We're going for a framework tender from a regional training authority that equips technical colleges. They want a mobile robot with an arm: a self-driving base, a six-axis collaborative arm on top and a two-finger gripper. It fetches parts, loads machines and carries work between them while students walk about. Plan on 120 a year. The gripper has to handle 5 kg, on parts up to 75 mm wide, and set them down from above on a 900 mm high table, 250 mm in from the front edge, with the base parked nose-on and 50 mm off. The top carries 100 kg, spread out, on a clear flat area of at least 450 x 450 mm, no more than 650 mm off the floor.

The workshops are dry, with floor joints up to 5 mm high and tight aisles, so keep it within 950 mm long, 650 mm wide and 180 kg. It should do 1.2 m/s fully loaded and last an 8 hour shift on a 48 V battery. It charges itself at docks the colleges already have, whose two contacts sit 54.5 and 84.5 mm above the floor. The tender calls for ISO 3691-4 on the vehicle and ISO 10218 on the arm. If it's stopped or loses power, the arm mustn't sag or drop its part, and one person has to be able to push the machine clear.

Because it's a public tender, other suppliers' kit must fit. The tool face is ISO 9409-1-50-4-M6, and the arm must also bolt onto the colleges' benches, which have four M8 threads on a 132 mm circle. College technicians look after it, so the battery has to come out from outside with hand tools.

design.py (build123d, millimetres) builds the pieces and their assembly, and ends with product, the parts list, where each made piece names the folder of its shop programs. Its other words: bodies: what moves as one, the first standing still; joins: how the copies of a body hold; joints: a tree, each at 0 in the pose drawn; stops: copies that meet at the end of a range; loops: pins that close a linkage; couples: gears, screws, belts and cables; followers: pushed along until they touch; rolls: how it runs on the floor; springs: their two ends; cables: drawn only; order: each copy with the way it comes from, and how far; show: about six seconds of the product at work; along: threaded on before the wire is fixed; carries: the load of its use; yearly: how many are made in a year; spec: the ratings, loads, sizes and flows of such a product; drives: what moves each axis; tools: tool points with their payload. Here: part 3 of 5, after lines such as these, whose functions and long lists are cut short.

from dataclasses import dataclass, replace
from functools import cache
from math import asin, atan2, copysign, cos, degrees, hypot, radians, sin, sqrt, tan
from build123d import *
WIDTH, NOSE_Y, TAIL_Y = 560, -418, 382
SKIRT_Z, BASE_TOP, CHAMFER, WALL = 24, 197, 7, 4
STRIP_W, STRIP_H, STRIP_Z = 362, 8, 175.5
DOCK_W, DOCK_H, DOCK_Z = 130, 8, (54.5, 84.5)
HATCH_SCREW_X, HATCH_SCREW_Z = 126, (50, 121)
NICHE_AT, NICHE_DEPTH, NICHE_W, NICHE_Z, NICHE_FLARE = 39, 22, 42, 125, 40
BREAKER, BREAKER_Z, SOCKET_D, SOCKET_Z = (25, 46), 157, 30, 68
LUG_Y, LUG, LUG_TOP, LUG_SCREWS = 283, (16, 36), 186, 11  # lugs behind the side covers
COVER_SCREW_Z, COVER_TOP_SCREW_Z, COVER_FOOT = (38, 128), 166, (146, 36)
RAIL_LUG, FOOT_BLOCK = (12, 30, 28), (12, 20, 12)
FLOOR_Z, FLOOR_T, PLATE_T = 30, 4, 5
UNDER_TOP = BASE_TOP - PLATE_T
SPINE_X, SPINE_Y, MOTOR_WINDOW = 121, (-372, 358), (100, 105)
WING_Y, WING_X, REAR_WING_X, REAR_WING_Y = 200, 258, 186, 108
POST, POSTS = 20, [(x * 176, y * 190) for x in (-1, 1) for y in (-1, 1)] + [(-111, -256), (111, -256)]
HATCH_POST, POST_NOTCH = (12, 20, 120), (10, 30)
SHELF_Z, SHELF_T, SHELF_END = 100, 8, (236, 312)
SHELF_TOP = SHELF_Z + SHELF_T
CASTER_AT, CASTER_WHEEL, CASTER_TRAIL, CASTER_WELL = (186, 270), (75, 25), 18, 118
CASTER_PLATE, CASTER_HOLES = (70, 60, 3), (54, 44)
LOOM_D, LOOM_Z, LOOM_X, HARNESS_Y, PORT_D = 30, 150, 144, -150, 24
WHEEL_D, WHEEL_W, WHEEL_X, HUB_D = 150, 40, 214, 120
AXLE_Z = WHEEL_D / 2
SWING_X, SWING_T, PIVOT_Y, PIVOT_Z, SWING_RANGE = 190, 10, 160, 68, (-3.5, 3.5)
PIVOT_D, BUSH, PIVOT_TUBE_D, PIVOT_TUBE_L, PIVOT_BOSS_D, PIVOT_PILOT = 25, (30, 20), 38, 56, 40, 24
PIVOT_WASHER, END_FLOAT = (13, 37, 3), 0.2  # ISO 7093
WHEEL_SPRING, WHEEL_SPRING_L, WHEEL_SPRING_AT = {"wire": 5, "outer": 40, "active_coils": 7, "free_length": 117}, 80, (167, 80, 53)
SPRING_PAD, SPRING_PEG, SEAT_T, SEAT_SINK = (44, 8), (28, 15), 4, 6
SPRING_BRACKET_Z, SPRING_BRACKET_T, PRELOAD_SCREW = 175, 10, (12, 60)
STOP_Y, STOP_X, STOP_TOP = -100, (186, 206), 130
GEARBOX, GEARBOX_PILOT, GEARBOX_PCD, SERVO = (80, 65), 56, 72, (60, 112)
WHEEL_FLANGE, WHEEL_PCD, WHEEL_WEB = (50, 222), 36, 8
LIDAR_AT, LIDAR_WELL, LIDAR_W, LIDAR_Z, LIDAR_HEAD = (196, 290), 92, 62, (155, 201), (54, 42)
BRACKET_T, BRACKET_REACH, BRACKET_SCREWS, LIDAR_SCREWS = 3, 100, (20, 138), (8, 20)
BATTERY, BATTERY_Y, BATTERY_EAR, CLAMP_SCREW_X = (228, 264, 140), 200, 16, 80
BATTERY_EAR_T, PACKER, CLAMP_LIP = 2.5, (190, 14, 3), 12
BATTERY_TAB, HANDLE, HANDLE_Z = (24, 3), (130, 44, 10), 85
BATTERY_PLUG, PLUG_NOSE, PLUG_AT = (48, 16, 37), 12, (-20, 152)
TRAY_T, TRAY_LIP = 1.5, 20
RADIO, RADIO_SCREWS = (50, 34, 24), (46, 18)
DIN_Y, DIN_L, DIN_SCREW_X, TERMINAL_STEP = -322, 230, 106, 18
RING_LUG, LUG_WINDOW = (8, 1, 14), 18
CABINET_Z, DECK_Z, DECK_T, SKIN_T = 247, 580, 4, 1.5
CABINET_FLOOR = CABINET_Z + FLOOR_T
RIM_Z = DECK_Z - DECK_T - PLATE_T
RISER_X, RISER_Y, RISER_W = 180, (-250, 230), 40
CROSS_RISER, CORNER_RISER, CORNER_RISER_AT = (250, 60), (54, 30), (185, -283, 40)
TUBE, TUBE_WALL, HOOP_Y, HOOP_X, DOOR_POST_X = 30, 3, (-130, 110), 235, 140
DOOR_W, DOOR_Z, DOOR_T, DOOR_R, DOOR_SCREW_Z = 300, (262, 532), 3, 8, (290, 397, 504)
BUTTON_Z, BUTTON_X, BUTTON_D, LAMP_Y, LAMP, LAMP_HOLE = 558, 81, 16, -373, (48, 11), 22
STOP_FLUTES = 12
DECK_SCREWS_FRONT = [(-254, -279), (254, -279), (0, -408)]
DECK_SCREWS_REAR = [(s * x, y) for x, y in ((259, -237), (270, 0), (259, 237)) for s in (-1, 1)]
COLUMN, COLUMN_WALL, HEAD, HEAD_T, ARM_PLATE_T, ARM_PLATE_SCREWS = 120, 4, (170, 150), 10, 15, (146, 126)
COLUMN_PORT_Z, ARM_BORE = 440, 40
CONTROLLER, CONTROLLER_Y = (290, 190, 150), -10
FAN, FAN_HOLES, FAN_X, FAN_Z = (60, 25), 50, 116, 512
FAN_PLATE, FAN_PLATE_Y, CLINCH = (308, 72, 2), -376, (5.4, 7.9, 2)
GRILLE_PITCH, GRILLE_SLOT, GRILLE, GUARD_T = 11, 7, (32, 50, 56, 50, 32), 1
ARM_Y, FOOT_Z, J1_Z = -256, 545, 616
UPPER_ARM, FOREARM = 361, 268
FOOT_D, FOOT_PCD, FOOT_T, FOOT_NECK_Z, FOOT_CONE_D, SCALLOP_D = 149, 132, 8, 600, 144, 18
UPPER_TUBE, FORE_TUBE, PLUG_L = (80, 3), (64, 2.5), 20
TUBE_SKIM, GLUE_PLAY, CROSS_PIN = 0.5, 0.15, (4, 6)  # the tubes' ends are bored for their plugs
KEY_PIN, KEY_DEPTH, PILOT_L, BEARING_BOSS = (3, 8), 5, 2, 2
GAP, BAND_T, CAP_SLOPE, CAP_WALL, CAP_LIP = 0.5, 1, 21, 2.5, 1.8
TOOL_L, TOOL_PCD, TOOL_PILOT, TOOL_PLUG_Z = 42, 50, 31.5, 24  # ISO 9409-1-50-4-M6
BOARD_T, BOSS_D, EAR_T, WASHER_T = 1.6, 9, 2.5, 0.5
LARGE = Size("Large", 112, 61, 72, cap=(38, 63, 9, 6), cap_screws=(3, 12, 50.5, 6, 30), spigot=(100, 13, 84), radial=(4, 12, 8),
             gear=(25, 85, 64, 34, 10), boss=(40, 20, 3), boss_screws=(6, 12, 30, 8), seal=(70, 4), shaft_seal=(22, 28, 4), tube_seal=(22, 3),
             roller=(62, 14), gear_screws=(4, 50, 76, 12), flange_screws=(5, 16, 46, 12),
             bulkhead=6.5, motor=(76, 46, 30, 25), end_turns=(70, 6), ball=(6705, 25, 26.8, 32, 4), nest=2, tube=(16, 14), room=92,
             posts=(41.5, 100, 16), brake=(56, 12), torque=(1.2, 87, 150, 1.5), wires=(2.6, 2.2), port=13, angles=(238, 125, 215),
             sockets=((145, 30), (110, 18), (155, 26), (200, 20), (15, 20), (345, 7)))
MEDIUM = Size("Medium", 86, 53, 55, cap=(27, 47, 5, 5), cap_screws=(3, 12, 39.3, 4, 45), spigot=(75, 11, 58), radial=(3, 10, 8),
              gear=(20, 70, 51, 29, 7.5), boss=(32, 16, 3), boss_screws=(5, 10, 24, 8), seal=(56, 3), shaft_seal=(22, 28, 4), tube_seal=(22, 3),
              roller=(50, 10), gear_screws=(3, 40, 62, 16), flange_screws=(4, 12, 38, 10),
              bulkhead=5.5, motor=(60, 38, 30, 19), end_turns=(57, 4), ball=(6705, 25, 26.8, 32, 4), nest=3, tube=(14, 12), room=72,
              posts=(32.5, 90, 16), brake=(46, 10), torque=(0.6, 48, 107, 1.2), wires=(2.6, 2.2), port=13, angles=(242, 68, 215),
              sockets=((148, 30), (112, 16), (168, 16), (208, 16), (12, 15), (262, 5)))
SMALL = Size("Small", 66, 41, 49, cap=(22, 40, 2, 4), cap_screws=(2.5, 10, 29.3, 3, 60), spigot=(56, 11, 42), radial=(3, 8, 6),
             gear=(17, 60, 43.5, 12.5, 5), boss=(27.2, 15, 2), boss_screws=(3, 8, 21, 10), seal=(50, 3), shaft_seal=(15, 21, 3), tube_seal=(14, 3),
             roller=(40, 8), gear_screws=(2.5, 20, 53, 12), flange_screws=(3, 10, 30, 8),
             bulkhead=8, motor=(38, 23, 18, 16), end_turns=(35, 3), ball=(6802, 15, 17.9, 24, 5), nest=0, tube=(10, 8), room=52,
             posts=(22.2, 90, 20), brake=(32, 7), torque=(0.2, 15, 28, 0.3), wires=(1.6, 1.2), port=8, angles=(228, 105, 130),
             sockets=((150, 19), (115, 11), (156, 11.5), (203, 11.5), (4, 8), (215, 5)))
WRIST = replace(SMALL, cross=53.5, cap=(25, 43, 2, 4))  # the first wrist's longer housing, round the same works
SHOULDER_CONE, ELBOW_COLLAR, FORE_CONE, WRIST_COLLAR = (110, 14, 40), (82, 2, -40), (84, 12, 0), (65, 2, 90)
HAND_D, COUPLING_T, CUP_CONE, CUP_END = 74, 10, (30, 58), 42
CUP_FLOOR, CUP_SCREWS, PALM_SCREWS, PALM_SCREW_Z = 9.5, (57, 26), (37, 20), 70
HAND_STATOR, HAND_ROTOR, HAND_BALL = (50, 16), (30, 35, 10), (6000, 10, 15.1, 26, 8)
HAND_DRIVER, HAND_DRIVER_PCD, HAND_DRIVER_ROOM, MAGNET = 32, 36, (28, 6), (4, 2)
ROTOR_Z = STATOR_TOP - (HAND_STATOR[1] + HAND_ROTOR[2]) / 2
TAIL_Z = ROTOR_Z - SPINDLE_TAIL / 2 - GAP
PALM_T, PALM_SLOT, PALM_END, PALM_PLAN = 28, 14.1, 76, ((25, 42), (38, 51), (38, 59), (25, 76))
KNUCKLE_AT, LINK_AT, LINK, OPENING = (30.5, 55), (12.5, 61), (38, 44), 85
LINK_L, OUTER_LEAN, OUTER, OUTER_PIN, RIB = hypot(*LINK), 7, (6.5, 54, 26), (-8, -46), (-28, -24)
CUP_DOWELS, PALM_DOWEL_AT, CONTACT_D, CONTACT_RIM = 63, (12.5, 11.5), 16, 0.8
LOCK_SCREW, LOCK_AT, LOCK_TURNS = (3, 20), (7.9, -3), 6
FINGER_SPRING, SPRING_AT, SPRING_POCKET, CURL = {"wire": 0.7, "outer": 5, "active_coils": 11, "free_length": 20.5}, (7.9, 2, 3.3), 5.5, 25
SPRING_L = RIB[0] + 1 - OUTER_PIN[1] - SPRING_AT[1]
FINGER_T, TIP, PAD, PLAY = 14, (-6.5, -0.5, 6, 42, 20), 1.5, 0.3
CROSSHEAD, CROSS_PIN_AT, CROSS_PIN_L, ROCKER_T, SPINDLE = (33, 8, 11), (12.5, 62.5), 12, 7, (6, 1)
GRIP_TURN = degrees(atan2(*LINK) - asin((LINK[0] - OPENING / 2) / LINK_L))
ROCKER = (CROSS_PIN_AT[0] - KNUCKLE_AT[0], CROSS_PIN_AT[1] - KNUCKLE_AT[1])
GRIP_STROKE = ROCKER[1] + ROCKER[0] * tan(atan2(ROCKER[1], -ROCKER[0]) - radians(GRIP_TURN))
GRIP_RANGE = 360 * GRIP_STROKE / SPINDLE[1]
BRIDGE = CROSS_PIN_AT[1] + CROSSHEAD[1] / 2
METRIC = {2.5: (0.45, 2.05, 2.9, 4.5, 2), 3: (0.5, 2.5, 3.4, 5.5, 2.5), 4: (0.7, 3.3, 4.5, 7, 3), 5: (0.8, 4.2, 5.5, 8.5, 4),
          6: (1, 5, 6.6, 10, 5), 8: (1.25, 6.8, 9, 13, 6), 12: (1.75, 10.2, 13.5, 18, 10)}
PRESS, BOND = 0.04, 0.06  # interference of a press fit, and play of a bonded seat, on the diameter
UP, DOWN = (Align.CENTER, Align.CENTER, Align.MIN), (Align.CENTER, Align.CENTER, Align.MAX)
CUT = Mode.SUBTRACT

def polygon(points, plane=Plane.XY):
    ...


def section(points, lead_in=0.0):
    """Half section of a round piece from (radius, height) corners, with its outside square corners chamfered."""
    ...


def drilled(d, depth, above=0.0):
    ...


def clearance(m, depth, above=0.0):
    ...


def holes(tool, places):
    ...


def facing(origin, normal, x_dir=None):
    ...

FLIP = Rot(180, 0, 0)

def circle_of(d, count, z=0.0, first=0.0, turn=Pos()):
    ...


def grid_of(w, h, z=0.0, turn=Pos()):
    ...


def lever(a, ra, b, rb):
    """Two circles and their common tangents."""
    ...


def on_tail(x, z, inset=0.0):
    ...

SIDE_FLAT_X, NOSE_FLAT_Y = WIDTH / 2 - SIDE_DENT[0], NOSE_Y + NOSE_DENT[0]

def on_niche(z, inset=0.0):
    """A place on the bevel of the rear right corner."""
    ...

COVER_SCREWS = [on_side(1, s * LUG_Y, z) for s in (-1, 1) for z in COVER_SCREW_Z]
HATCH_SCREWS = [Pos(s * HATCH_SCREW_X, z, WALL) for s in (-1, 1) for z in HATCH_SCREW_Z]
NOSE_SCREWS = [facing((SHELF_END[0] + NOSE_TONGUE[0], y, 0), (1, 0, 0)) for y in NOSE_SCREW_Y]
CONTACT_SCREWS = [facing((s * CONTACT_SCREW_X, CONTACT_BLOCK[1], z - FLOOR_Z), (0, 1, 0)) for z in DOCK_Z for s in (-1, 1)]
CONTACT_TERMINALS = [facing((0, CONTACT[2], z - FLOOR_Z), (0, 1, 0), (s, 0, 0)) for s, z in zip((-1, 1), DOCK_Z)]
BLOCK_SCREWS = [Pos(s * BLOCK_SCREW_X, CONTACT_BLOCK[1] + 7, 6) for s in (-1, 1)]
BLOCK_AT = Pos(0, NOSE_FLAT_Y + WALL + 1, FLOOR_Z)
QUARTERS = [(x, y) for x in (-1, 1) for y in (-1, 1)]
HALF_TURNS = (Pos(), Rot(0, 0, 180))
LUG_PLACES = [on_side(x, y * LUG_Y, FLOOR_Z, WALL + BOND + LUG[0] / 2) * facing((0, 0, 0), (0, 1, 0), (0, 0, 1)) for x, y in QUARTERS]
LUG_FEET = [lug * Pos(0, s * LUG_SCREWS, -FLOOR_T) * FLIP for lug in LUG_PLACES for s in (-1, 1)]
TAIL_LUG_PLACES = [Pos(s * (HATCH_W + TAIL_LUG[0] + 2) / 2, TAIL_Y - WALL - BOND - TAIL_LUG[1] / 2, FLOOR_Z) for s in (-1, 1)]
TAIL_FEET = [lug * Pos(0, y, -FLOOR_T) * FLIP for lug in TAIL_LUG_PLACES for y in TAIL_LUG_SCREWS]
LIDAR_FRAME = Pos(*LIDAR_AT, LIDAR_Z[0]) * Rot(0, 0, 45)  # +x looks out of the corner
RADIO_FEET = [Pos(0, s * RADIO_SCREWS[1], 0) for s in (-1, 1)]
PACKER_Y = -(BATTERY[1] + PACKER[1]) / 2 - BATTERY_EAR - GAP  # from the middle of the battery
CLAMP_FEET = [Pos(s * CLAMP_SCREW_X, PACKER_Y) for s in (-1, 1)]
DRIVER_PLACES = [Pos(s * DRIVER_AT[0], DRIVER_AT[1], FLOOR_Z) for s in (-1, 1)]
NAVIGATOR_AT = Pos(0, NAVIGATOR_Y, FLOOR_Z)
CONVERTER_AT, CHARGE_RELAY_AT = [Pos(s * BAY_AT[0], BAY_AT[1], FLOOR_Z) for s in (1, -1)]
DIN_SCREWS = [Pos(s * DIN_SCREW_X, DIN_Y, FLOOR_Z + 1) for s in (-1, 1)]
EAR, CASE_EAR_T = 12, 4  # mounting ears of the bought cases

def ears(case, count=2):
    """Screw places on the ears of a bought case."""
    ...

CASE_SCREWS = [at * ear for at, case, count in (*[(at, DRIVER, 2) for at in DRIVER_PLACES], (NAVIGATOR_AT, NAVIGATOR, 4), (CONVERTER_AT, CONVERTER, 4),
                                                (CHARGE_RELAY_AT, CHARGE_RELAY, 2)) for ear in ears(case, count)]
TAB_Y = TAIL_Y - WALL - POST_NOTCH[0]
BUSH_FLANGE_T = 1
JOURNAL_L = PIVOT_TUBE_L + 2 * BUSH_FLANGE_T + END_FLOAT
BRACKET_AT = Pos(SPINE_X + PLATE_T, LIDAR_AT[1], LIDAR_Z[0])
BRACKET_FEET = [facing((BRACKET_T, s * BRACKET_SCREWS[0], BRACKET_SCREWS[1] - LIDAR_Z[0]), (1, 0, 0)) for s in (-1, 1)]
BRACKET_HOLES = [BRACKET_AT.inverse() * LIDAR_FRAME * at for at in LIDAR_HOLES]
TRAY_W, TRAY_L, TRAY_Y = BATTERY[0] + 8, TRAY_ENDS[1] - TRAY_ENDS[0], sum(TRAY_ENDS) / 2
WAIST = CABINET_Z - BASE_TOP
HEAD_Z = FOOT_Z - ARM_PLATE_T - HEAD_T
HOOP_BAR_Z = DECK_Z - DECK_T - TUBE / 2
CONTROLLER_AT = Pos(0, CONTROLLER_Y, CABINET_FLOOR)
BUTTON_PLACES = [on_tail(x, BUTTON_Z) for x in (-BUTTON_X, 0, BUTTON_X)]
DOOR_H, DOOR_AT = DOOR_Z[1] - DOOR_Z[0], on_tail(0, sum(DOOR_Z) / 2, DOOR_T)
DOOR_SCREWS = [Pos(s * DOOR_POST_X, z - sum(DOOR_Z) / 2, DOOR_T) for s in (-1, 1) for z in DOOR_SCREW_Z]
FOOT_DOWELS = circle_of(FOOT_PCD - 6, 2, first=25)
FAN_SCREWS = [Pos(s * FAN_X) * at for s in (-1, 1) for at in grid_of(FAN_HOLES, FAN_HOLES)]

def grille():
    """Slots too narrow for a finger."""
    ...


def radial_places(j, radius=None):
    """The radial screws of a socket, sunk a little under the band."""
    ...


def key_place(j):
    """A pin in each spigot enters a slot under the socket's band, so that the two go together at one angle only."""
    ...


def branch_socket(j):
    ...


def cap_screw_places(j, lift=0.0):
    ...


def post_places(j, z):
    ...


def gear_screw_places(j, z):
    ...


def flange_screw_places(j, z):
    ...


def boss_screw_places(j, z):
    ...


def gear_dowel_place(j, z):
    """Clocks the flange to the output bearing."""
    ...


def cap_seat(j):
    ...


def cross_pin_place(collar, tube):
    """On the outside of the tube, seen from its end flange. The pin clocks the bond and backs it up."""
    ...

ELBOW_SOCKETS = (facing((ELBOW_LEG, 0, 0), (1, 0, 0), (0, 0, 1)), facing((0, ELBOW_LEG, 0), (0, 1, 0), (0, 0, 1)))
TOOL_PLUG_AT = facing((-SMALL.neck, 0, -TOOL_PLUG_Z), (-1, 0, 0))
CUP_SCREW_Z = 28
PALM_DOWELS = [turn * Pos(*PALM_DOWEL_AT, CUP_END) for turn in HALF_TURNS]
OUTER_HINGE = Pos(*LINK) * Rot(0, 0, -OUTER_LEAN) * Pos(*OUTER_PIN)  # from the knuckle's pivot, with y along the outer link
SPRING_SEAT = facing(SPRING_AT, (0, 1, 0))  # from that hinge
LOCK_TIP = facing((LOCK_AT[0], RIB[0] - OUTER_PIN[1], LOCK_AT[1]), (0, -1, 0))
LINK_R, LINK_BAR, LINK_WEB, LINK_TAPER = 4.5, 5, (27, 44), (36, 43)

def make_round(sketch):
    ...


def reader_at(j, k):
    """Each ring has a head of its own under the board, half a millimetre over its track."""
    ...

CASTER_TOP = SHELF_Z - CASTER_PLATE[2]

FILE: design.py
def make_case(case, count=2, fins=0):
    """Boxed electronics with a mounting ear at each end."""
    with BuildPart() as p:
        Box(*case, align=UP)
        fillet(p.edges().filter_by(Axis.Z), 3)
        Box(case[0] + 2 * EAR, case[1] - 8, CASE_EAR_T, align=UP)
        if fins:
            with Locations((0, 0, case[2])), GridLocations(case[0] / (fins + 1), 0, fins, 1):
                Box(case[0] / fins / 2, case[1], 6, align=DOWN, mode=CUT)
        holes(clearance(4, CASE_EAR_T), ears(case, count))
    return p.part


def make_radio():
    with BuildPart() as p:
        Box(2 * RADIO_SCREWS[1] + 12, 2 * RADIO_SCREWS[1] + 12, CASE_EAR_T, align=UP)
        with Locations((RADIO[1] / 2 + 6, 0)):
            Box(RADIO[1], RADIO[0], RADIO[2], align=UP)
            Cylinder(4, 70, align=UP)
        holes(clearance(4, CASE_EAR_T), [at * Pos(0, 0, CASE_EAR_T) for at in RADIO_FEET])
    return p.part


BATTERY_AT = Pos(0, BATTERY_Y, FLOOR_Z + TRAY_T)
TAB_SCREWS = [facing((s * HATCH_SCREW_X, TAB_Y + BATTERY_TAB[1], HANDLE_Z), (0, 1, 0)) for s in (-1, 1)]
PLUG_FACE = facing((PLUG_AT[0], BATTERY_Y + (BATTERY[1] + BATTERY_PLUG[1]) / 2 + GAP, PLUG_AT[1]), (-1, 0, 0), (0, 1, 0))


def make_battery():
    """A tapered ear in front; a handle, two tabs and the socket behind, so that it goes in one way only."""
    (width, length, _), (tab, thick), (span, reach, bar) = BATTERY, BATTERY_TAB, HANDLE
    front, face, level = -length / 2 - BATTERY_EAR, TAB_Y - BATTERY_Y, Plane.XY.offset(HANDLE_Z - FLOOR_Z - TRAY_T)
    inner, end = width / 2 - thick, HATCH_SCREW_X + HATCH_POST[0] / 2
    with BuildPart() as p:
        Box(*BATTERY, align=UP)
        fillet(p.edges().filter_by(Axis.Z), 8)
        extrude(polygon([(0, 0), (0, BATTERY_EAR_T), (front + 4, BATTERY_EAR_T), (front, 1.5), (front, 1), (front + 4, 0)], Plane.YZ), width / 2 - 15, both=True)
        with BuildSketch(level):
            Polygon((inner, 0), (width / 2, 0), (width / 2, face), (end, face), (end, face + thick), (inner, face + thick), align=None)
            mirror(about=Plane.YZ)
        extrude(amount=tab / 2, both=True)
        with BuildSketch(level):
            with Locations((0, length / 2)):
                RectangleRounded(span, 2 * reach, 2 * bar)
                RectangleRounded(span - 2 * bar, 2 * (reach - bar), bar, mode=CUT)
        extrude(amount=bar, both=True)
        with Locations(BATTERY_AT.inverse() * PLUG_FACE):
            Box(BATTERY_PLUG[1] + 2 * GAP, BATTERY_PLUG[2], BATTERY_PLUG[0], align=DOWN)
            Box(BATTERY_PLUG[1] - 6, BATTERY_PLUG[2] - 6, PLUG_NOSE, align=DOWN, mode=CUT)
        holes(clearance(5, thick), [BATTERY_AT.inverse() * at for at in TAB_SCREWS])
    return p.part


def make_battery_plug():
    length, depth, height = BATTERY_PLUG
    with BuildPart() as p:
        Box(depth, height, length - PLUG_NOSE, align=UP)
        fillet(p.edges().filter_by(Axis.Z), 3)
        Box(depth - 6 + PRESS, height - 6 + PRESS, PLUG_NOSE - GAP, align=DOWN)
    return p.part


def make_ring_lug():
    """Its barrel is bent up from the ring."""
    d, thick, length = RING_LUG
    with BuildPart() as p:
        extrude(lever((0, 0), d / 2, (6, 0), 2.4), thick)
        with Locations((6, 0)):
            Cylinder(2.2, length, align=UP)
        holes(clearance(4, thick), [Pos(0, 0, thick)])
    return p.part


def make_clinch_nut():
    shank, body, height = CLINCH
    return make_round(section([(2, -0.9), (shank / 2, -0.9), (shank / 2, 0), (body / 2, 0), (body / 2, height), (2, height)]))


def din_section():
    """EN 60715, 35 x 7.5."""
    half = [(12.5, 1), (12.5, 7.5), (17.5, 7.5), (17.5, 6.5), (13.5, 6.5), (13.5, 0)]
    return polygon(half + [(-y, z) for y, z in half[::-1]], Plane.YZ)


def make_din_rail():
    with BuildPart() as p:
        extrude(din_section(), DIN_L / 2, both=True)
        holes(clearance(4, 1), [Pos(s * DIN_SCREW_X, 0, 1) for s in (-1, 1)])
    return p.part


def make_din_device(width, height):
    """Stands on the rail, and snaps under both its lips."""
    catch = [(16.6, 7.5), (16.6, 22), (17.55, 22), (17.55, 6.45), (16.95, 6.45), (17.55, 4.5), (18.8, 4.5), (18.8, 22), (20, 22), (20, 7.5)]
    half = catch + [(38, 7.5), (38, height - TERMINAL_STEP), (22, height - TERMINAL_STEP), (22, height)]
    with BuildPart() as p:
        extrude(polygon(half + [(-y, z) for y, z in half[::-1]], Plane.YZ), width / 2, both=True)
    return p.part


def make_breaker():
    with BuildPart() as p:
        with BuildSketch():
            RectangleRounded(*BREAKER, 3.2)
        extrude(amount=-30)
        for s in (-1, 1):  # snap-in arms
            edge = BREAKER[1] / 2
            extrude(polygon([(s * (edge - u), z) for u, z in ((2.7, -24), (1.2, -24), (1.2, -1), (-1, -1), (-1, 0), (2.7, 0))], Plane.YZ), BREAKER[0], both=True, mode=CUT)
            extrude(polygon([(s * (edge + u), z) for u, z in ((0, -WALL - 5), (0.7, -WALL - 0.4), (0, -WALL - 0.4))], Plane.YZ), 6, both=True)
        Box(BREAKER[0] + 4, BREAKER[1] + 4, 2, align=UP)
        extrude(polygon([(-9, 2), (9, 2), (9, 5.5), (0, 3.5), (-9, 3.5)], Plane.YZ), 6, both=True)
    return p.part


def make_charging_socket():
    """A round flange, and a square cap with a sunk panel on its hinge."""
    with BuildPart() as p:
        revolve(section([(0, -26), (SOCKET_D / 2, -26), (SOCKET_D / 2, 0), (20, 0), (20, 2.5), (15, 3), (0, 3)]), Axis.Z)
        with BuildSketch():
            RectangleRounded(30, 30, 7)
        extrude(amount=9)
        chamfer(p.edges().group_by(Axis.Z)[-1], 1)
        with BuildSketch(Plane.XY.offset(9)):
            RectangleRounded(18, 18, 4)
        extrude(amount=-0.8, mode=CUT)
        with BuildSketch():
            with Locations((0, 20)):
                RectangleRounded(22, 14, 5)
        extrude(amount=7)
    return p.part


def make_panel_nut(d):
    with BuildPart() as p:
        with BuildSketch():
            RegularPolygon(d / 2 + 3, 8, major_radius=False, rotation=22.5)
            Circle(d / 2, mode=CUT)
        extrude(amount=-4)
    return p.part


def make_stop_button():
    with BuildPart() as p:
        revolve(section([(0, -32), (BUTTON_D / 2, -32), (BUTTON_D / 2, 0), (11, 0), (11, 5), (8, 5), (8, 9), (13, 9), (13, 18), (11, 21), (0, 22)]), Axis.Z)
        holes(drilled(3, 0, 13), circle_of(27.4, STOP_FLUTES, 9))
    return p.part


def make_green_button():
    return make_round(section([(0, -28), (BUTTON_D / 2, -28), (BUTTON_D / 2, 0), (10, 0), (9.5, 1.5), (0, 1.5)]))


def make_status_lamp():
    return make_round(section([(0, -26), (LAMP_HOLE / 2, -26), (LAMP_HOLE / 2, 0), (LAMP[0] / 2, 0), (LAMP[0] / 2, LAMP[1] - 1), (LAMP[0] / 2 - 1, LAMP[1]), (0, LAMP[1])]))


def make_fan():
    with BuildPart() as p:
        with BuildSketch():
            RectangleRounded(FAN[0], FAN[0], 5)
            Circle(FAN[0] / 2 - 2, mode=CUT)
            Circle(13)
            with PolarLocations(20, 7):
                Rectangle(20, 2, rotation=20)
            with GridLocations(FAN_HOLES, FAN_HOLES, 2, 2):
                Circle(METRIC[4][2] / 2, mode=CUT)
        extrude(amount=FAN[1])
    return p.part


def make_fan_guard():
    with BuildPart() as p:
        with BuildSketch():
            RectangleRounded(FAN[0], FAN[0], 5)
            add(grille(), mode=CUT)
            with GridLocations(FAN_HOLES, FAN_HOLES, 2, 2):
                Circle(METRIC[4][2] / 2, mode=CUT)
        extrude(amount=GUARD_T)
    return p.part


def make_grommet(hole, wall):
    r = hole / 2
    return make_round(section([(r - 3, -2), (r + 1, -2), (r + 1, 0), (r, 0), (r, wall), (r + 1, wall), (r + 1, wall + 2), (r - 3, wall + 2)]))


# ======================================================================================================================
# Where each copy stands, what it moves with, and when it goes in
# ======================================================================================================================
PLACES, BODIES = {}, {"frame": []}
JOINS, JOINTS, STOPS, LOOPS, COUPLES, FOLLOWERS, DRIVES, SPRINGS, ORDER = ([] for _ in range(9))
X, Y, Z = Vector(1, 0, 0), Vector(0, 1, 0), Vector(0, 0, 1)


def point(at, *p):
    return [round(v, 3) for v in (at * Pos(*p)).position]


def way(at, *v):
    return [round(c, 6) for c in (at * Pos(*v)).position - at.position]


def put(name, places, body="frame"):
    """Names new copies of a piece."""
    before = len(PLACES.setdefault(name, []))
    PLACES[name] += places if isinstance(places, list) else [places]
    names = [f"{name}-{k + 1}" for k in range(before, len(PLACES[name]))]
    BODIES.setdefault(body, []).extend(names)
    return names


def step(steps, names, source=None, travel=60, **more):
    steps.append({"put": names, **({"from": list(source), "travel": travel} if source else {}), **more})
    return names


def fit(steps, name, places, source=None, travel=60, body="frame", join=None, to=(), **more):
    """Copies of a piece as one step; each is joined to the pieces named in to."""
    names = step(steps, put(name, places, body), source, travel, **more)
    JOINS.extend([a, b, join] for a in names for b in to)
    return names


CAP, SUNK, SET = "ISO4762", "ISO10642", "ISO4026"
SCREW_KINDS, SCREWS, PINS = {CAP: "Cap", SUNK: "Countersunk", SET: "Set"}, {}, {}


def screw(steps, standard, m, length, places, body="frame", room=8, lift=0):
    """Screws that point the same way go in together, after coming down by lift. All but the ring lugs' take medium-strength thread locker."""
    name = f"{SCREW_KINDS[standard]} screw M{m}x{length}"
    SCREWS[name] = f"{standard} M{m}x{length}"
    sets = {}
    for at in places:
        sets.setdefault(tuple(way(at, 0, 0, 1)), []).append(at)
    for source, some in sets.items():
        if lift:
            fit(steps, name, some, body=body, path=[[c * (length + room) for c in source], [0, 0, lift]])
        else:
            fit(steps, name, some, source, length + room, body)


def aside(name):
    """Steps of a group that is built aside."""
    ORDER.append({"group": name, "steps": []})
    return ORDER[-1]["steps"]


def hinge(name, on, moves, at, **more):
    JOINTS.append({"name": name, "type": "hinge", "on": on, "moves": moves, "at": point(at), "axis": way(at, 0, 0, 1), **more})


def across(places):
    return [turn * at for turn in HALF_TURNS for at in places]


# ---- Chassis: stitch-welded in a jig
floor = fit(ORDER, "Chassis floor", Pos(0, 0, FLOOR_Z - FLOOR_T))

spine = {s: fit(ORDER, "Spine", Plane.YZ.offset(s * (SPINE_X + PLATE_T / 2) - PLATE_T / 2).location, Z, 200, join="weld", to=floor) for s in (-1, 1)}
wing = {}


def wing_at(x, y):
    return facing((0, y + x * PLATE_T / 2, 0), (0, -x, 0), (x, 0, 0))


WING_PLACES, post, stop_plate = (-WING_Y - PLATE_T / 2, REAR_WING_Y + PLATE_T / 2, WING_Y + PLATE_T / 2), {}, {}
for x in (-1, 1):
    wing[x, -1], brace, wing[x, 1] = [fit(ORDER, name, wing_at(x, y), Z, 200, join="weld", to=floor + spine[x]) for name, y in zip(("Wing", "Rear wing", "Wing"), WING_PLACES)]
    for y in (-1, 1):
        fit(ORDER, "Caster shelf", facing((0, 0, SHELF_Z + SHELF_T / 2), (0, 0, x * y), (x, 0, 0)), Z, 120, join="weld", to=spine[x] + wing[x, y])
    fit(ORDER, "Spring bracket", facing((0, 0, SPRING_BRACKET_Z + SPRING_BRACKET_T / 2), (0, 0, x), (x, 0, 0)), Z, 40, join="weld", to=spine[x] + brace)
    stop_plate[x] = fit(ORDER, "Stop plate", wing_at(x, STOP_Y + PLATE_T / 2), Z, 200, join="weld", to=floor + spine[x])
    fit(ORDER, "Hatch post", Pos(x * HATCH_SCREW_X, TAIL_Y - WALL - HATCH_POST[1] / 2, FLOOR_Z), Y, 40, join="weld", to=spine[x])
    fit(ORDER, "Cover block", [Pos(x * (SIDE_FLAT_X - WALL - FOOT_BLOCK[0] / 2), y * COVER_FOOT[0], FLOOR_Z) for y in (-1, 1)], X * x, 40, join="weld", to=floor)
for x, y in POSTS:
    s = 1 if x > 0 else -1
    post[x, y] = fit(ORDER, "Post", Pos(x, y, UNDER_TOP), Z, 200, join="weld", to=floor + (wing[s, 1 if y > 0 else -1] if abs(x) > SPINE_X else spine[s]))
for s, at in zip((-1, 1), POSTS[1:4:2]):
    fit(ORDER, "Pivot boss", facing((s * (SPINE_X + PLATE_T), PIVOT_Y, PIVOT_Z), (s, 0, 0)), X * s, 160, join="weld", to=spine[s] + post[at])
fit(ORDER, "Battery tray", BATTERY_AT * Pos(0, TRAY_Y, -TRAY_T), Y, 360, join="weld", to=floor)
for x in (-1, 1):
    fit(ORDER, "Grommet 30x5", facing((x * SPINE_X, HARNESS_Y, LOOM_Z), X * x), X * x, 12)
    fit(ORDER, "Grommet 24x5", [facing((x * LOOM_X, y - PLATE_T / 2, LOOM_Z), Y) for y in WING_PLACES], Y, 12)

# ---- Drive wheels on their swing arms
DRIVE_WHEELS = []
for s, side in ((1, "left"), (-1, "right")):
    arm_body, wheel_body, out = f"{side} swing arm", f"{side} wheel", X * s
    axle = facing((s * SWING_X, 0, AXLE_Z), out, Y)
    pivot = facing((s * (REAR_WING_X + BUSH_FLANGE_T), PIVOT_Y, PIVOT_Z), out, Y)
    steps = aside(f"{side} drive")
    arm = fit(steps, "Swing arm", facing((s * (SWING_X + SWING_T / 2) - SWING_T / 2, 0, 0), X, Y), body=arm_body)
    tube = fit(steps, "Pivot tube", pivot, out, 30, arm_body, "weld", arm)
    spring_at = facing((s * WHEEL_SPRING_AT[0], *WHEEL_SPRING_AT[1:]), Z, out)
    pad = fit(steps, "Spring pad", spring_at, -out, 30, arm_body, "weld", arm)
    fit(steps, "Spring peg", spring_at, Z, 30, arm_body, "weld", pad)
    fit(steps, "Pivot bush", pivot, -out, 25, arm_body, "press", tube)
    fit(steps, "Pivot bush", pivot * Pos(0, 0, PIVOT_TUBE_L) * FLIP, out, 25, arm_body, "press", tube)
    motor = step(steps, put("Wheel gearmotor", axle, arm_body) + put("Wheel gearmotor flange", axle, wheel_body), -out, 90)
    screw(steps, CAP, 6, 20, [axle * p for p in circle_of(GEARBOX_PCD, 4, SWING_T, 45)], arm_body)
    hub_at = axle * Pos(0, 0, WHEEL_X - SWING_X)
    hub = fit(steps, "Wheel hub", hub_at, out, 30, wheel_body)
    tyre = fit(steps, "Tyre", hub_at, out, 50, wheel_body, "glue", hub)
    screw(steps, CAP, 6, 16, [hub_at * p for p in circle_of(WHEEL_PCD, 6, WHEEL_FLANGE[1] - WHEEL_X + WHEEL_WEB)], wheel_body)
    spring = fit(steps, "Wheel spring", spring_at, Z, 90, arm_body)  # it slides under the bracket at its free length
    seat_at = spring_at * Pos(0, 0, WHEEL_SPRING_L)
    fit(steps, "Spring seat", seat_at, Z, 30)
    step(ORDER, [f"@{side} drive"], out, 280)
    stub_end = pivot * Pos(0, 0, JOURNAL_L - BUSH_FLANGE_T)
    fit(ORDER, "Pivot washer", stub_end, out, 40)
    screw(ORDER, CAP, 12, 25, [stub_end * Pos(0, 0, PIVOT_WASHER[2])])
    screw(ORDER, SET, *PRELOAD_SCREW, [seat_at * Pos(0, 0, SEAT_T - SEAT_SINK + PRELOAD_SCREW[1])])
    fit(ORDER, "Thin nut M12", spring_at * Pos(0, 0, SPRING_BRACKET_Z + SPRING_BRACKET_T - WHEEL_SPRING_AT[2]), Z, 20)
    SPRINGS.append({"copy": spring[0], "from": [arm_body, point(spring_at)], "to": ["frame", point(seat_at)]})
    hinge(f"{side} suspension", "frame", arm_body, facing((pivot * Pos(0, 0, PIVOT_TUBE_L / 2)).position, X), range=list(SWING_RANGE), holds_by="load")
    hinge(wheel_body, arm_body, wheel_body, facing((s * (SWING_X - 10), 0, AXLE_Z), X))
    STOPS += [{"joint": f"{side} suspension", "at": a, "between": arm + stop_plate[s]} for a in SWING_RANGE]
    DRIVES.append({"joint": wheel_body, "by": motor, "rated": 10, "peak": 28, "speed": 1146, "brake": True})
    DRIVE_WHEELS.append([wheel_body, tyre[0]])

# ---- Casters, each under a shelf of the chassis
CASTER_WHEELS = []
for x, y in QUARTERS:
    name, at = f"{'front' if y < 0 else 'rear'} {'left' if x > 0 else 'right'} caster", Pos(x * CASTER_AT[0], y * CASTER_AT[1])
    axle = at * facing((0, CASTER_TRAIL, CASTER_WHEEL[0] / 2), (1, 0, 0))
    wheel = put("Caster wheel", axle, name + " wheel")
    step(ORDER, put("Caster plate", at) + put("Caster fork", at, name) + wheel, -Z, 110)
    screw(ORDER, CAP, 6, 10, [at * p for p in grid_of(*CASTER_HOLES, CASTER_TOP, FLIP)])
    hinge(name + " swivel", "frame", name, at * Pos(0, 0, CASTER_TOP - 12))
    hinge(name + " roll", name, name + " wheel", axle)
    CASTER_WHEELS.append([name + " roll", wheel[0]])

# ---- Battery clamp, drivers, controller, rail devices, dock contacts, lidars and radio
for k, name in enumerate(("Battery packer", "Battery clamp")):
    fit(ORDER, name, BATTERY_AT * Pos(0, PACKER_Y, k * PACKER[2]), Z, 170)
screw(ORDER, CAP, 4, 12, [BATTERY_AT * Pos(0, 0, 2 * PACKER[2]) * at for at in CLAMP_FEET])
fit(ORDER, "Wheel driver", DRIVER_PLACES, Z, 180)
fit(ORDER, "Navigation controller", NAVIGATOR_AT, Z, 180)
fit(ORDER, "Converter", CONVERTER_AT, Z, 180)
fit(ORDER, "Charge relay", CHARGE_RELAY_AT, Z, 180)
screw(ORDER, CAP, 4, 8, CASE_SCREWS)
RAIL_DEVICES = {"Fuse block": (36, 66), "Drive contactor": (36, 72), "Arm contactor": (36, 72), "Dock relay": (18, 66), "Safety relay": (67.5, 96)}
steps, edge, DEVICE_X = aside("rail"), -99, {}
rail = fit(steps, "Mounting rail", Pos(0, DIN_Y, FLOOR_Z))
for name, (width, _) in RAIL_DEVICES.items():
    DEVICE_X[name], edge = edge + width / 2, edge + width + 1
    fit(steps, name, Pos(DEVICE_X[name], DIN_Y, FLOOR_Z), Z, 20, join="snap", to=rail)
step(ORDER, ["@rail"], Z, 180)
screw(ORDER, CAP, 4, 6, DIN_SCREWS)
steps = aside("dock")
fit(steps, "Contact block", BLOCK_AT)
fit(steps, "Dock contact", [BLOCK_AT * Pos(0, 0, z - FLOOR_Z) for z in DOCK_Z], -Y, 20)
screw(steps, CAP, 4, 10, [BLOCK_AT * at for at in CONTACT_SCREWS])
fit(steps, "Ring lug", [BLOCK_AT * at for at in CONTACT_TERMINALS], Y, 25)
screw(steps, CAP, 4, 6, [BLOCK_AT * at * Pos(0, 0, RING_LUG[1]) for at in CONTACT_TERMINALS], room=20)
step(ORDER, ["@dock"], Z, 180)
screw(ORDER, CAP, 4, 10, [BLOCK_AT * at for at in BLOCK_SCREWS])
for k, turn in enumerate(HALF_TURNS):
    at, steps = turn * BRACKET_AT, aside(f"lidar {k + 1}")
    fit(steps, "Lidar bracket", at)
    step(steps, put("Lidar", turn * LIDAR_FRAME) + put("Lidar head", turn * LIDAR_FRAME * Pos(0, 0, LIDAR_Z[1] - LIDAR_Z[0])), Z, 20)
    screw(steps, CAP, 4, 8, [at * p * Pos(0, 0, -BRACKET_T) * FLIP for p in BRACKET_HOLES])
    step(ORDER, [f"@lidar {k + 1}"], Z, 110)
    screw(ORDER, CAP, 4, 8, [at * p for p in BRACKET_FEET])
RADIO_AT = Pos(LIDAR_AT[0], -LIDAR_AT[1], SHELF_TOP) * Rot(0, 0, -45) * Pos(-RADIO_SCREWS[0], 0)
fit(ORDER, "Radio", RADIO_AT, Z, 110)
screw(ORDER, CAP, 4, 10, [RADIO_AT * at * Pos(0, 0, CASE_EAR_T) for at in RADIO_FEET])

# ---- Skirt: tail and side rails bonded to lugs, lowered over the chassis
steps = aside("skirt")
tail = fit(steps, "Tail shell", Pos())
fit(steps, "Tail lug", TAIL_LUG_PLACES, -Y, 40, join="glue", to=tail)
for s, turn in zip((1, -1), HALF_TURNS):
    rear_lug = fit(steps, "Corner lug", LUG_PLACES[QUARTERS.index((s, 1))], -Z, 180, join="glue", to=tail)
    side_rail = fit(steps, "Side rail", turn, X * s, 40, join="glue", to=rear_lug)
    fit(steps, "Corner lug", LUG_PLACES[QUARTERS.index((s, -1))], -Z, 180, join="glue", to=side_rail)
    fit(steps, "Rail lug", turn * Pos(WIDTH / 2 - WALL - BOND - RAIL_LUG[0] / 2, 0, LUG_TOP), -Z, 40, join="glue", to=side_rail)
NICHE_OUT = way(on_niche(0), 0, 0, 1)
fit(steps, "Main breaker", on_niche(BREAKER_Z, NICHE_DEPTH), NICHE_OUT, 60, join="snap", to=tail)
fit(steps, "Charging socket", on_niche(SOCKET_Z), NICHE_OUT, 40)
fit(steps, "Panel nut M30", on_niche(SOCKET_Z, WALL), path=[way(on_niche(0), 0, 0, -30), [0, 0, -80]])
step(ORDER, ["@skirt"], Z, 240)
screw(ORDER, CAP, 4, 12, LUG_FEET + TAIL_FEET)
steps = aside("top")
fit(steps, "Top plate", Pos(0, 0, UNDER_TOP))
fit(steps, "Grommet 30x5", Pos(0, HARNESS_Y, UNDER_TOP), Z, 12)
step(ORDER, ["@top"], Z, 80)

# ---- Cabinet: one weldment, bolted down through its risers
FAN_AT, steps = facing((0, FAN_PLATE_Y, FAN_Z), Y, X), aside("fan plate")
fan_plate = fit(steps, "Fan plate", FAN_AT)
fit(steps, "Clinch nut M4", [FAN_AT * at * Pos(0, 0, -FAN_PLATE[2]) * FLIP for at in FAN_SCREWS], -Y, 50, join="press", to=fan_plate)
steps = aside("cabinet")
floor = fit(steps, "Cabinet floor", Pos(0, 0, CABINET_Z))
side_risers = fit(steps, "Side riser", across([Pos(RISER_X, 0, BASE_TOP + WAIST / 2)]), -Z, 30, join="weld", to=floor)
cross_riser = fit(steps, "Cross riser", Pos(0, ARM_Y, BASE_TOP + WAIST / 2), -Z, 30, join="weld", to=floor)
for x, y in POSTS:
    fit(steps, "Riser sleeve", Pos(x, y, BASE_TOP), -Z, 60, join="weld", to=cross_riser if abs(x) < SPINE_X else [side_risers[x < 0]])
fit(steps, "Corner riser", across([Pos(*CORNER_RISER_AT[:2], BASE_TOP) * Rot(0, 0, CORNER_RISER_AT[2])]), -Z, 30, join="weld", to=floor)
column = fit(steps, "Column", Pos(0, ARM_Y, CABINET_FLOOR), Z, 30, join="weld", to=floor)
fit(steps, "Column head", Pos(0, ARM_Y, HEAD_Z), Z, 30, join="weld", to=column)
for y in HOOP_Y:
    legs = fit(steps, "Hoop leg", [Pos(s * HOOP_X, y, CABINET_FLOOR) for s in (-1, 1)], Z, 340, join="weld", to=floor)
    fit(steps, "Hoop bar", facing((0, y, HOOP_BAR_Z), X, Y), Z, 30, join="weld", to=legs)
posts = fit(steps, "Door post", [Pos(s * DOOR_POST_X, TAIL_Y - DOOR_T - TUBE / 2, CABINET_FLOOR) for s in (-1, 1)], Y, 40, join="weld", to=floor)
rim = fit(steps, "Rim", Pos(0, 0, RIM_Z), Z, 30, join="weld", to=posts)
skin = fit(steps, "Cabinet skin", Pos(), Z, 340, join="weld", to=floor + rim)
step(steps, ["@fan plate"], path=[[0, 36, 0], [0, 0, 120]])
JOINS.append([fan_plate[0], skin[0], "weld"])
fit(steps, "Grommet 30x4", Pos(0, HARNESS_Y, CABINET_Z), -Z, 60)
COLUMN_PORT = facing((0, ARM_Y + COLUMN / 2 - COLUMN_WALL, COLUMN_PORT_Z), Y)
fit(steps, "Grommet 24x4", COLUMN_PORT, Y, 15)
step(ORDER, ["@cabinet"], Z, 80)
screw(ORDER, CAP, 8, 70, [Pos(x, y, CABINET_FLOOR) for x, y in POSTS])
fit(ORDER, "Arm controller", CONTROLLER_AT, Z, 340)
screw(ORDER, CAP, 4, 8, [CONTROLLER_AT * ear for ear in ears(CONTROLLER, 4)])
fit(ORDER, "Fan", [FAN_AT * Pos(s * FAN_X) for s in (-1, 1)], path=[[0, 30, 0], [0, 0, 120]])
fit(ORDER, "Fan guard", [FAN_AT * Pos(s * FAN_X, 0, FAN[1]) for s in (-1, 1)], path=[[0, 10, 0], [0, 0, 120]])
screw(ORDER, CAP, 4, 30, [FAN_AT * at * Pos(0, 0, FAN[1] + GUARD_T) for at in FAN_SCREWS], lift=120)
for name, at in zip(("Green button", "Stop button", "Green button"), BUTTON_PLACES):
    fit(ORDER, name, at, Y, 45)
    fit(ORDER, "Panel nut M16", at * Pos(0, 0, -SKIN_T), -Y, 36)
ARM_AT = Pos(0, ARM_Y, FOOT_Z)
plate = fit(ORDER, "Arm plate", ARM_AT, Z, 70)
screw(ORDER, CAP, 8, 25, [ARM_AT * at for at in grid_of(*ARM_PLATE_SCREWS)])
fit(ORDER, "Dowel 8x16", [ARM_AT * at * Pos(0, 0, -8) for at in FOOT_DOWELS], Z, 60, join="press", to=plate)
fit(ORDER, "Foot", ARM_AT, Z, 60)
screw(ORDER, CAP, 8, 20, [ARM_AT * at for at in circle_of(FOOT_PCD, 4, FOOT_T)])

# ---- Arm: each joint is built aside, then pushed onto a spigot or into a socket
J1 = facing((0, ARM_Y, J1_Z), Z, -X)
J2 = J1 * branch_socket(LARGE)
J3 = J2 * Pos(UPPER_ARM, 0, LARGE.cross - MEDIUM.cross) * Rot(0, 0, 180)
ELBOW_AT = J3 * ELBOW_SOCKETS[0].inverse()
J4 = facing(ELBOW_AT.position + Vector(WRIST.cross, FOREARM, 0), -X, -Y)
J5 = facing(J4.position + Vector(SMALL.branch, SMALL.cross, 0), -Y, -X)
J6 = facing(J5.position + Vector(0, SMALL.branch, -SMALL.cross), Z, -Y)
HAND = J6 * Pos(0, 0, -TOOL_L) * FLIP


def lock_socket(j, at, body, band="band"):
    screw(ORDER, SUNK, j.radial[0], j.radial[1], [at * p for p in radial_places(j)], body)
    fit(ORDER, f"{j.name} {band}", at, body=body, in_place="opened")  # stretched on, and drawn at its stretched size


def dowel(steps, size, at, body, to):
    """Pressed in along the place's z, down to that place."""
    fit(steps, "Dowel {}x{:g}".format(*size), at, way(at, 0, 0, 1), size[1] + 6, body, "press", to)


def build_joint(name, j, at, output_at, housing_body, output_body, housing_moves, limits, housing=None):
    rotor_body, top, bottom, far = f"{name} rotor", way(at, 0, 0, 1), way(at, 0, 0, -1), j.crown + 10
    steps, n = aside(f"{name} flange"), j.name
    flange = fit(steps, f"{n} output flange", output_at, body=output_body)
    dowel(steps, KEY_PIN, output_at * gear_dowel_place(j, j.seal[1] - KEY_PIN[1] / 2)[0], output_body, flange)
    dowel(steps, KEY_PIN, output_at * key_place(j) * Pos(0, 0, -KEY_DEPTH), output_body, flange)
    tube = fit(steps, f"{n} cable tube", at, top, 30, output_body, "press", flange)
    steps = aside(f"{name} cup")
    step(steps, put(f"{n} output bearing outer ring", at, housing_body) + put(f"{n} output bearing inner ring", output_at, output_body))
    cup = fit(steps, f"{n} flexspline", output_at, top, j.gear_z, output_body)
    screw(steps, CAP, *j.boss_screws[:2], [output_at * p for p in boss_screw_places(j, j.cup_z + j.boss[2])], output_body, room=j.gear[3])
    steps = aside(f"{name} wave generator")
    generator = fit(steps, f"{n} wave generator", at, body=rotor_body)
    fit(steps, f"{n} tube seal", at * Pos(0, 0, j.shaft_z) * FLIP, bottom, 10, rotor_body, "press", generator)
    steps = aside(name)
    case = fit(steps, housing or f"{n} housing", at, body=housing_body)
    stator = fit(steps, f"{n} stator", at, top, far, housing_body, "glue", case)

    def ball_bearing(z):
        place = at * Pos(0, 0, z)
        return step(steps, put(f"Bearing {j.ball[0]} outer ring", place, housing_body) + put(f"Bearing {j.ball[0]} inner ring", place, rotor_body), top, far)

    front = ball_bearing(j.seat_z)
    shaft = fit(steps, f"{n} rotor shaft", at, top, far, rotor_body)
    rotor = fit(steps, f"{n} rotor", at, top, far, rotor_body, "glue", shaft)
    rear = ball_bearing(j.rear_z)
    fit(steps, f"Wave washer {j.ball[3]}", at * Pos(0, 0, j.rear_z + j.ball[4]), top, far, housing_body)
    fit(steps, f"Stud M2.5x{j.posts[2]}", [at * p for p in post_places(j, j.ledge_z - 5 + j.posts[2])], top, far, housing_body)
    fit(steps, f"{n} bearing plate", at * Pos(0, 0, j.ledge_z), top, far, housing_body)
    brake = step(steps, put(f"{n} brake", at, housing_body) + put(f"{n} brake hub", at, rotor_body), top, far)
    fit(steps, f"{n} standoff", [at * p for p in post_places(j, j.brake_z + EAR_T)], top, far, housing_body)
    fit(steps, f"{n} motor encoder", at, top, far, rotor_body, "press", shaft)
    fit(steps, f"{n} shaft seal", at * Pos(0, 0, j.seat_z - GAP) * FLIP, bottom, j.gear_z + 10, housing_body, "press", case)
    step(steps, [f"@{name} wave generator"], bottom, j.gear_z + 10)
    fit(steps, f"{n} circular spline", at, bottom, j.gear_z + 10, housing_body)
    step(steps, [f"@{name} cup"], bottom, j.gear_z + 10)
    screw(steps, CAP, *j.gear_screws[:2], [at * p for p in gear_screw_places(j, j.head_z)], housing_body, room=12)
    fit(steps, f"{n} lip seal", at, bottom, 15, housing_body, "press", case)
    step(steps, [f"@{name} flange"], bottom, far)
    screw(steps, CAP, *j.flange_screws[:2], [output_at * p for p in flange_screw_places(j, -2)], output_body)
    fit(steps, f"{n} output encoder", at, top, 50, output_body, "press", tube)  # drawn off again to free the flange
    JOINS.extend([[front[0], case[0], "press"], *[[ring_, shaft[0], "press"] for ring_ in (front[1], rear[1], brake[1], generator[0])]])
    step(ORDER, [f"@{name}"], top if housing_moves else way(at, -1, 0, 0), 30)
    on, moves = (output_body, housing_body) if housing_moves else (housing_body, output_body)
    hinge(name, on, moves, at * Pos(0, 0, j.seal[1] + j.roller[1] / 2), range=limits)
    hinge(rotor_body, housing_body, rotor_body, at * Pos(0, 0, j.motor_z))
    COUPLES.append({"follows": rotor_body, "drive": name, "ratio": 100 if housing_moves else -100, "between": generator + cup, "unit": True})
    DRIVES.append({"joint": name, "by": stator + rotor, "rated": j.torque[1], "peak": j.torque[2], "speed": 180, "brake": True})


def close_joint(name, j, at, body):
    top, steps = way(at, 0, 0, 1), aside(f"{name} board")
    board = fit(steps, f"{j.name} driver board", at * Pos(0, 0, j.board_z), body=body)
    for k, head in enumerate(("Encoder head", "Output encoder head")):
        fit(steps, head, at * reader_at(j, k), way(at, 0, 0, -1), 10, body, "solder", board)
    step(ORDER, [f"@{name} board"], top, 45)
    screw(ORDER, CAP, 2.5, 6, [at * p for p in post_places(j, j.board_z + BOARD_T)], body, room=35)
    for size, x in ((j.name, 0), ("Large" if j is MEDIUM else j.name, j.notch)):
        fit(ORDER, f"{size} cable bush", at * Pos(x, 0, j.board_z), top, 45, body, "press", board)
    fit(ORDER, f"{j.name} cap", at * Pos(0, 0, j.rim - SMALL.rim if j is WRIST else 0), top, 45, body)
    screw(ORDER, CAP, *j.cap_screws[:2], [at * p for p in cap_screw_places(j, cap_seat(j))], body, room=35)


def build_link(name, size, *ends):
    """Each end is the flange's name, its joint size, its collar and its place."""
    (first, _, collar, first_at), (last, _, _, last_at) = ends
    steps, along = aside(name), way(first_at, 0, 0, 1)
    start = fit(steps, first, first_at, body=name)
    tube = fit(steps, f"{name.capitalize()} tube", first_at * Pos(0, 0, collar[1] - GAP), along, 30, name, "glue", start)
    flanges = start + fit(steps, last, last_at, along, 30, name, "glue", tube)
    for flange, (_, j, collar, at) in zip(flanges, ends):
        dowel(steps, CROSS_PIN, at * cross_pin_place(collar, size) * Pos(0, 0, -CROSS_PIN[1] - 0.1), name, tube + [flange])
        dowel(steps, KEY_PIN, at * key_place(j) * Pos(0, 0, -KEY_DEPTH), name, [flange])
    step(ORDER, [f"@{name}"], along, 30)


FULL = [-360, 360]
build_joint("base", LARGE, J1, J1, "shoulder", "frame", True, FULL)
lock_socket(LARGE, J1, "frame", "bright band")
build_joint("shoulder", LARGE, J2, J2, "upper arm", "shoulder", True, FULL)
lock_socket(LARGE, J2, "shoulder")
build_link("upper arm", UPPER_TUBE, ("Shoulder cone", LARGE, SHOULDER_CONE, J2 * branch_socket(LARGE)), ("Elbow collar", MEDIUM, ELBOW_COLLAR, J3 * branch_socket(MEDIUM)))
lock_socket(LARGE, J2 * branch_socket(LARGE), "upper arm")
build_joint("elbow", MEDIUM, J3, J3, "upper arm", "forearm", False, [-250, 70])  # 160 degrees each way from straight, which is at -90
lock_socket(MEDIUM, J3 * branch_socket(MEDIUM), "upper arm")
fit(ORDER, "Elbow", ELBOW_AT, X, 30, "forearm")
lock_socket(MEDIUM, J3, "forearm")
build_link("forearm", FORE_TUBE, ("Forearm cone", MEDIUM, FORE_CONE, ELBOW_AT * ELBOW_SOCKETS[1]), ("Wrist collar", SMALL, WRIST_COLLAR, J4 * branch_socket(WRIST)))
lock_socket(MEDIUM, ELBOW_AT * ELBOW_SOCKETS[1], "forearm")
build_joint("wrist 1", WRIST, J4, J5 * branch_socket(SMALL), "forearm", "wrist 1", False, FULL, "Long small housing")
lock_socket(SMALL, J4 * branch_socket(WRIST), "forearm")
build_joint("wrist 2", SMALL, J5, J6 * branch_socket(SMALL), "wrist 1", "wrist 2", False, FULL)
lock_socket(SMALL, J5 * branch_socket(SMALL), "wrist 1")
build_joint("wrist 3", SMALL, J6, J6, "wrist 2", "tool", False, FULL)
lock_socket(SMALL, J6 * branch_socket(SMALL), "wrist 2")
tool_flange = fit(ORDER, "Tool flange", J6, -Z, 30, "tool")
lock_socket(SMALL, J6, "tool", "bright band")
fit(ORDER, "Tool socket", J6 * TOOL_PLUG_AT, Y, 20, "tool")
ARM_JOINTS = [("base", LARGE, J1, "shoulder"), ("shoulder", LARGE, J2, "upper arm"), ("elbow", MEDIUM, J3, "upper arm"), ("wrist 1", WRIST, J4, "forearm"),
              ("wrist 2", SMALL, J5, "wrist 1"), ("wrist 3", SMALL, J6, "wrist 2")]
for arm_joint in ARM_JOINTS:
    close_joint(*arm_joint)

# ---- Gripper
fit(ORDER, "Gripper socket", HAND * Pos(0, 0, -6 - CONTACT_RIM), -Z, 20, "tool", "press", tool_flange)
steps = aside("coupling")
coupling = fit(steps, "Coupling", HAND, body="tool")
fit(steps, "Dowel 6x12", HAND * Pos(TOOL_PCD / 2, 0, -6), Z, 20, "tool", "press", coupling)  # the tool face stays free for other tools' pins
fit(steps, "Gripper plug", HAND * Pos(0, 0, -4) * FLIP, Z, 12, "tool", "press", coupling)
for at in circle_of(CUP_DOWELS, 2, COUPLING_T - 4, 90):
    dowel(steps, (3, 8), HAND * at, "tool", coupling)
step(ORDER, ["@coupling"], -Z, 20)
screw(ORDER, CAP, 6, 10, [HAND * at for at in circle_of(TOOL_PCD, 4, COUPLING_T - 6.5, 45)], "tool")
fit(ORDER, "Gripper driver", HAND * Pos(0, 0, COUPLING_T), -Z, 20, "tool")
screw(ORDER, CAP, 2.5, 6, [HAND * at for at in circle_of(HAND_DRIVER_PCD, 4, COUPLING_T + BOARD_T)], "tool")
steps, BALL_AT = aside("gripper"), HAND * Pos(0, 0, CUP_END - HAND_BALL[4])
cup = fit(steps, "Motor cup", HAND, body="tool")
stator = fit(steps, "Gripper stator", HAND, Z, 30, "tool", "glue", cup)
bearing = step(steps, put("Bearing 6000 outer ring", BALL_AT, "tool") + put("Bearing 6000 inner ring", BALL_AT, "spindle"), -Z, 15)
spindle = fit(steps, "Gripper spindle", HAND, -Z, 35, "spindle", "press", bearing[1:])
rotor_hub = fit(steps, "Rotor hub", HAND, Z, 30, "spindle", "press", spindle)
rotor = fit(steps, "Gripper rotor", HAND, Z, 30, "spindle", "glue", rotor_hub)
fit(steps, "Thin nut M8", HAND * Pos(0, 0, ROTOR_Z) * FLIP, Z, 15, "spindle")
fit(steps, "Encoder magnet", HAND * Pos(0, 0, TAIL_Z), Z, 15, "spindle", "glue", spindle)
for at in PALM_DOWELS:
    dowel(steps, KEY_PIN, HAND * at * Pos(0, 0, -KEY_DEPTH), "tool", cup)
crosshead = fit(steps, "Crosshead", HAND * Pos(0, 0, CROSS_PIN_AT[1]), -Z, 25, "crosshead")
FINGER_SIDES = [(side, HAND * turn * facing((0, 0, 0), -Y, X)) for side, turn in zip(("front", "rear"), HALF_TURNS)]  # x outward, y to the tips


def pin(d, length, at, body, to, z=None):
    PINS[f"Pin {d}x{length}"] = d, length
    fit(steps, f"Pin {d}x{length}", at * Pos(0, 0, -length / 2 if z is None else z), way(at, 0, 0, 1), 45, body, "press", to)


knuckles = {}
for side, at in FINGER_SIDES:
    knuckles[side] = fit(steps, "Knuckle", at * Pos(*KNUCKLE_AT), way(at, 1, 0, 0), 30, f"{side} knuckle")
    pin(3, CROSS_PIN_L, at * Pos(*CROSS_PIN_AT), "crosshead", crosshead)
palm = fit(steps, "Palm", HAND, -Z, 45, "tool")
screw(steps, CAP, 3, 35, [HAND * at for at in grid_of(*PALM_SCREWS, PALM_SCREW_Z)], "tool")
fit(steps, "Spindle bush", HAND * Pos(0, 0, BRIDGE), -Z, 15, "tool", "press", palm)
pads = []

for side, at in FINGER_SIDES:
    knuckle, back, link, finger = f"{side} knuckle", f"{side} outer link", f"{side} inner link", f"{side} finger"
    pivot, root = at * Pos(*KNUCKLE_AT), at * Pos(*LINK_AT)
    outer_at, inner_at, tip = pivot * Pos(*LINK) * Rot(0, 0, -OUTER_LEAN), root * Rot(0, 0, -degrees(atan2(*LINK))), root * Pos(*LINK)
    seat = pivot * OUTER_HINGE * SPRING_SEAT
    pin(4, PALM_T, pivot, "tool", palm)
    spring = fit(steps, "Finger spring", seat, way(seat, 0, 0, 1), 20, knuckle)
    outer = fit(steps, "Outer link", outer_at, way(seat, 0, 0, 1), 45, back)
    pin(3, OUTER[2], pivot * OUTER_HINGE, back, outer)
    lock, lock_at = f"{side} lock screw", pivot * OUTER_HINGE * LOCK_TIP * Pos(0, 0, LOCK_SCREW[1])
    screw(steps, SET, *LOCK_SCREW, [lock_at], lock)
    inner = fit(steps, "Inner link", inner_at, -Z, 70, link)
    for turn in (Pos(), FLIP):
        pin(4, 10, root * turn, "tool", palm, PALM_T / 2 + PLAY + LINK_BAR - 10)
    finger_piece = fit(steps, "Finger", tip, -Z, 30, finger)
    pin(3, OUTER[2], outer_at, back, outer)
    pin(3, OUTER[2], tip, link, inner)
    pads += fit(steps, "Finger pad", tip * facing((TIP[0], (TIP[2] + TIP[3]) / 2, 0), -X, Y), -Z, 45, finger, "glue", finger_piece)
    hinge(knuckle, "tool", knuckle, pivot, range=[0, GRIP_TURN])
    hinge(lock, knuckle, lock, lock_at * Pos(0, 0, -5), type="screw", pitch=METRIC[LOCK_SCREW[0]][0], range=[0, 360 * LOCK_TURNS])
    hinge(back, knuckle, back, pivot * OUTER_HINGE, range=[-CURL, 0], after={lock: 360 * LOCK_TURNS})
    hinge(link, "tool", link, root, range=[0, GRIP_TURN])
    hinge(finger, back, finger, outer_at, range=[-GRIP_TURN, 2 * CURL])
    FOLLOWERS.append({"joint": back, "between": outer + knuckles[side], "toward": 1})
    SPRINGS.append({"copy": spring[0], "from": [knuckle, point(seat)], "to": [back, point(seat, 0, 0, SPRING_L)]})
    LOOPS.append({"between": [link, finger], "at": point(tip), "axis": way(at, 0, 0, 1)})
    LOOPS.append({"between": [knuckle, "crosshead"], "type": "slot", "at": point(at, *CROSS_PIN_AT), "axis": way(at, 0, 0, 1),
                  "along": way(at, *Vector(*ROCKER).normalized())})
step(ORDER, ["@gripper"], -Z, 30)
screw(ORDER, CAP, 4, 25, [HAND * at for at in grid_of(*CUP_SCREWS[::-1], CUP_SCREW_Z)], "tool", room=130)
JOINTS.append({"name": "crosshead", "type": "slide", "on": "tool", "moves": "crosshead", "at": point(HAND, 0, 0, CROSS_PIN_AT[1]), "axis": [0, 0, 1], "range": [0, GRIP_STROKE]})
hinge("grip", "tool", "spindle", BALL_AT * Pos(0, 0, HAND_BALL[4] / 2), range=[0, GRIP_RANGE])
COUPLES.append({"follows": "crosshead", "drive": "grip", "ratio": SPINDLE[1] / 360, "between": crosshead + spindle})
STOPS += [{"joint": "crosshead", "at": 0, "between": crosshead + palm}, {"joint": "crosshead", "at": GRIP_STROKE, "between": pads}]
DRIVES.append({"joint": "grip", "by": stator + rotor, "rated": 0.3, "peak": 0.6, "speed": 2700})

# ---- Covers
DECK_AT = Pos(0, 0, DECK_Z - DECK_T)
steps = aside("front deck")
fit(steps, "Front deck", DECK_AT)
fit(steps, "Status lamp", Pos(0, LAMP_Y, DECK_Z), Z, 35)
fit(steps, "Panel nut M22", DECK_AT * Pos(0, LAMP_Y), -Z, 30)
step(ORDER, ["@front deck"], path=[[0, 0, 30], [0, -200, 0]])
fit(ORDER, "Rear deck", DECK_AT, path=[[0, 0, 12], [0, 680, 0]])
screw(ORDER, SUNK, 4, 10, [Pos(x, y, DECK_Z) for x, y in DECK_SCREWS_FRONT + DECK_SCREWS_REAR])
fit(ORDER, "Door", DOOR_AT, Y, 30)
screw(ORDER, SUNK, 3, 8, [DOOR_AT * at for at in DOOR_SCREWS])
# The battery slides in through its hatch by its handle. Its two screws and its plug face the hatch.
battery = fit(ORDER, "Battery", BATTERY_AT, Y, 340)
screw(ORDER, CAP, 5, 12, TAB_SCREWS)
fit(ORDER, "Battery plug", PLUG_FACE, path=[[-PLUG_NOSE - 4, 0, 0], [0, 70, 0]], join="press", to=battery)
fit(ORDER, "Battery hatch", on_tail(0, 0, WALL), Y, 30)
screw(ORDER, SUNK, 3, 10, [on_tail(0, 0, WALL) * at for at in HATCH_SCREWS])
# The nose comes off forward after four screws behind the side covers. It opens the bay of the fuses, contactors and controllers.
NOSE_LUG_PLACES, steps = [facing((0, 0, SHELF_Z + SHELF_T / 2), (0, 0, -x), (x, 0, 0)) for x in (-1, 1)], aside("nose")
nose = fit(steps, "Nose shell", Pos())
diffuser = fit(steps, "Light diffuser", Pos(0, 0, STRIP_Z - STRIP_H / 2), Y, 40, join="glue", to=nose)
fit(steps, "LED strip", Pos(0, 0, STRIP_Z - STRIP_H / 2), Y, 40, join="glue", to=diffuser)
fit(steps, "Nose lug", NOSE_LUG_PLACES, Y, 90, join="glue", to=nose)
step(ORDER, ["@nose"], -Y, 200)
screw(ORDER, CAP, 4, 14, [lug * at for lug in NOSE_LUG_PLACES for at in NOSE_SCREWS], room=30)
for s, turn in zip((1, -1), HALF_TURNS):
    fit(ORDER, "Side cover", turn, X * s, 40)
screw(ORDER, SUNK, 4, 12, across(COVER_SCREWS))
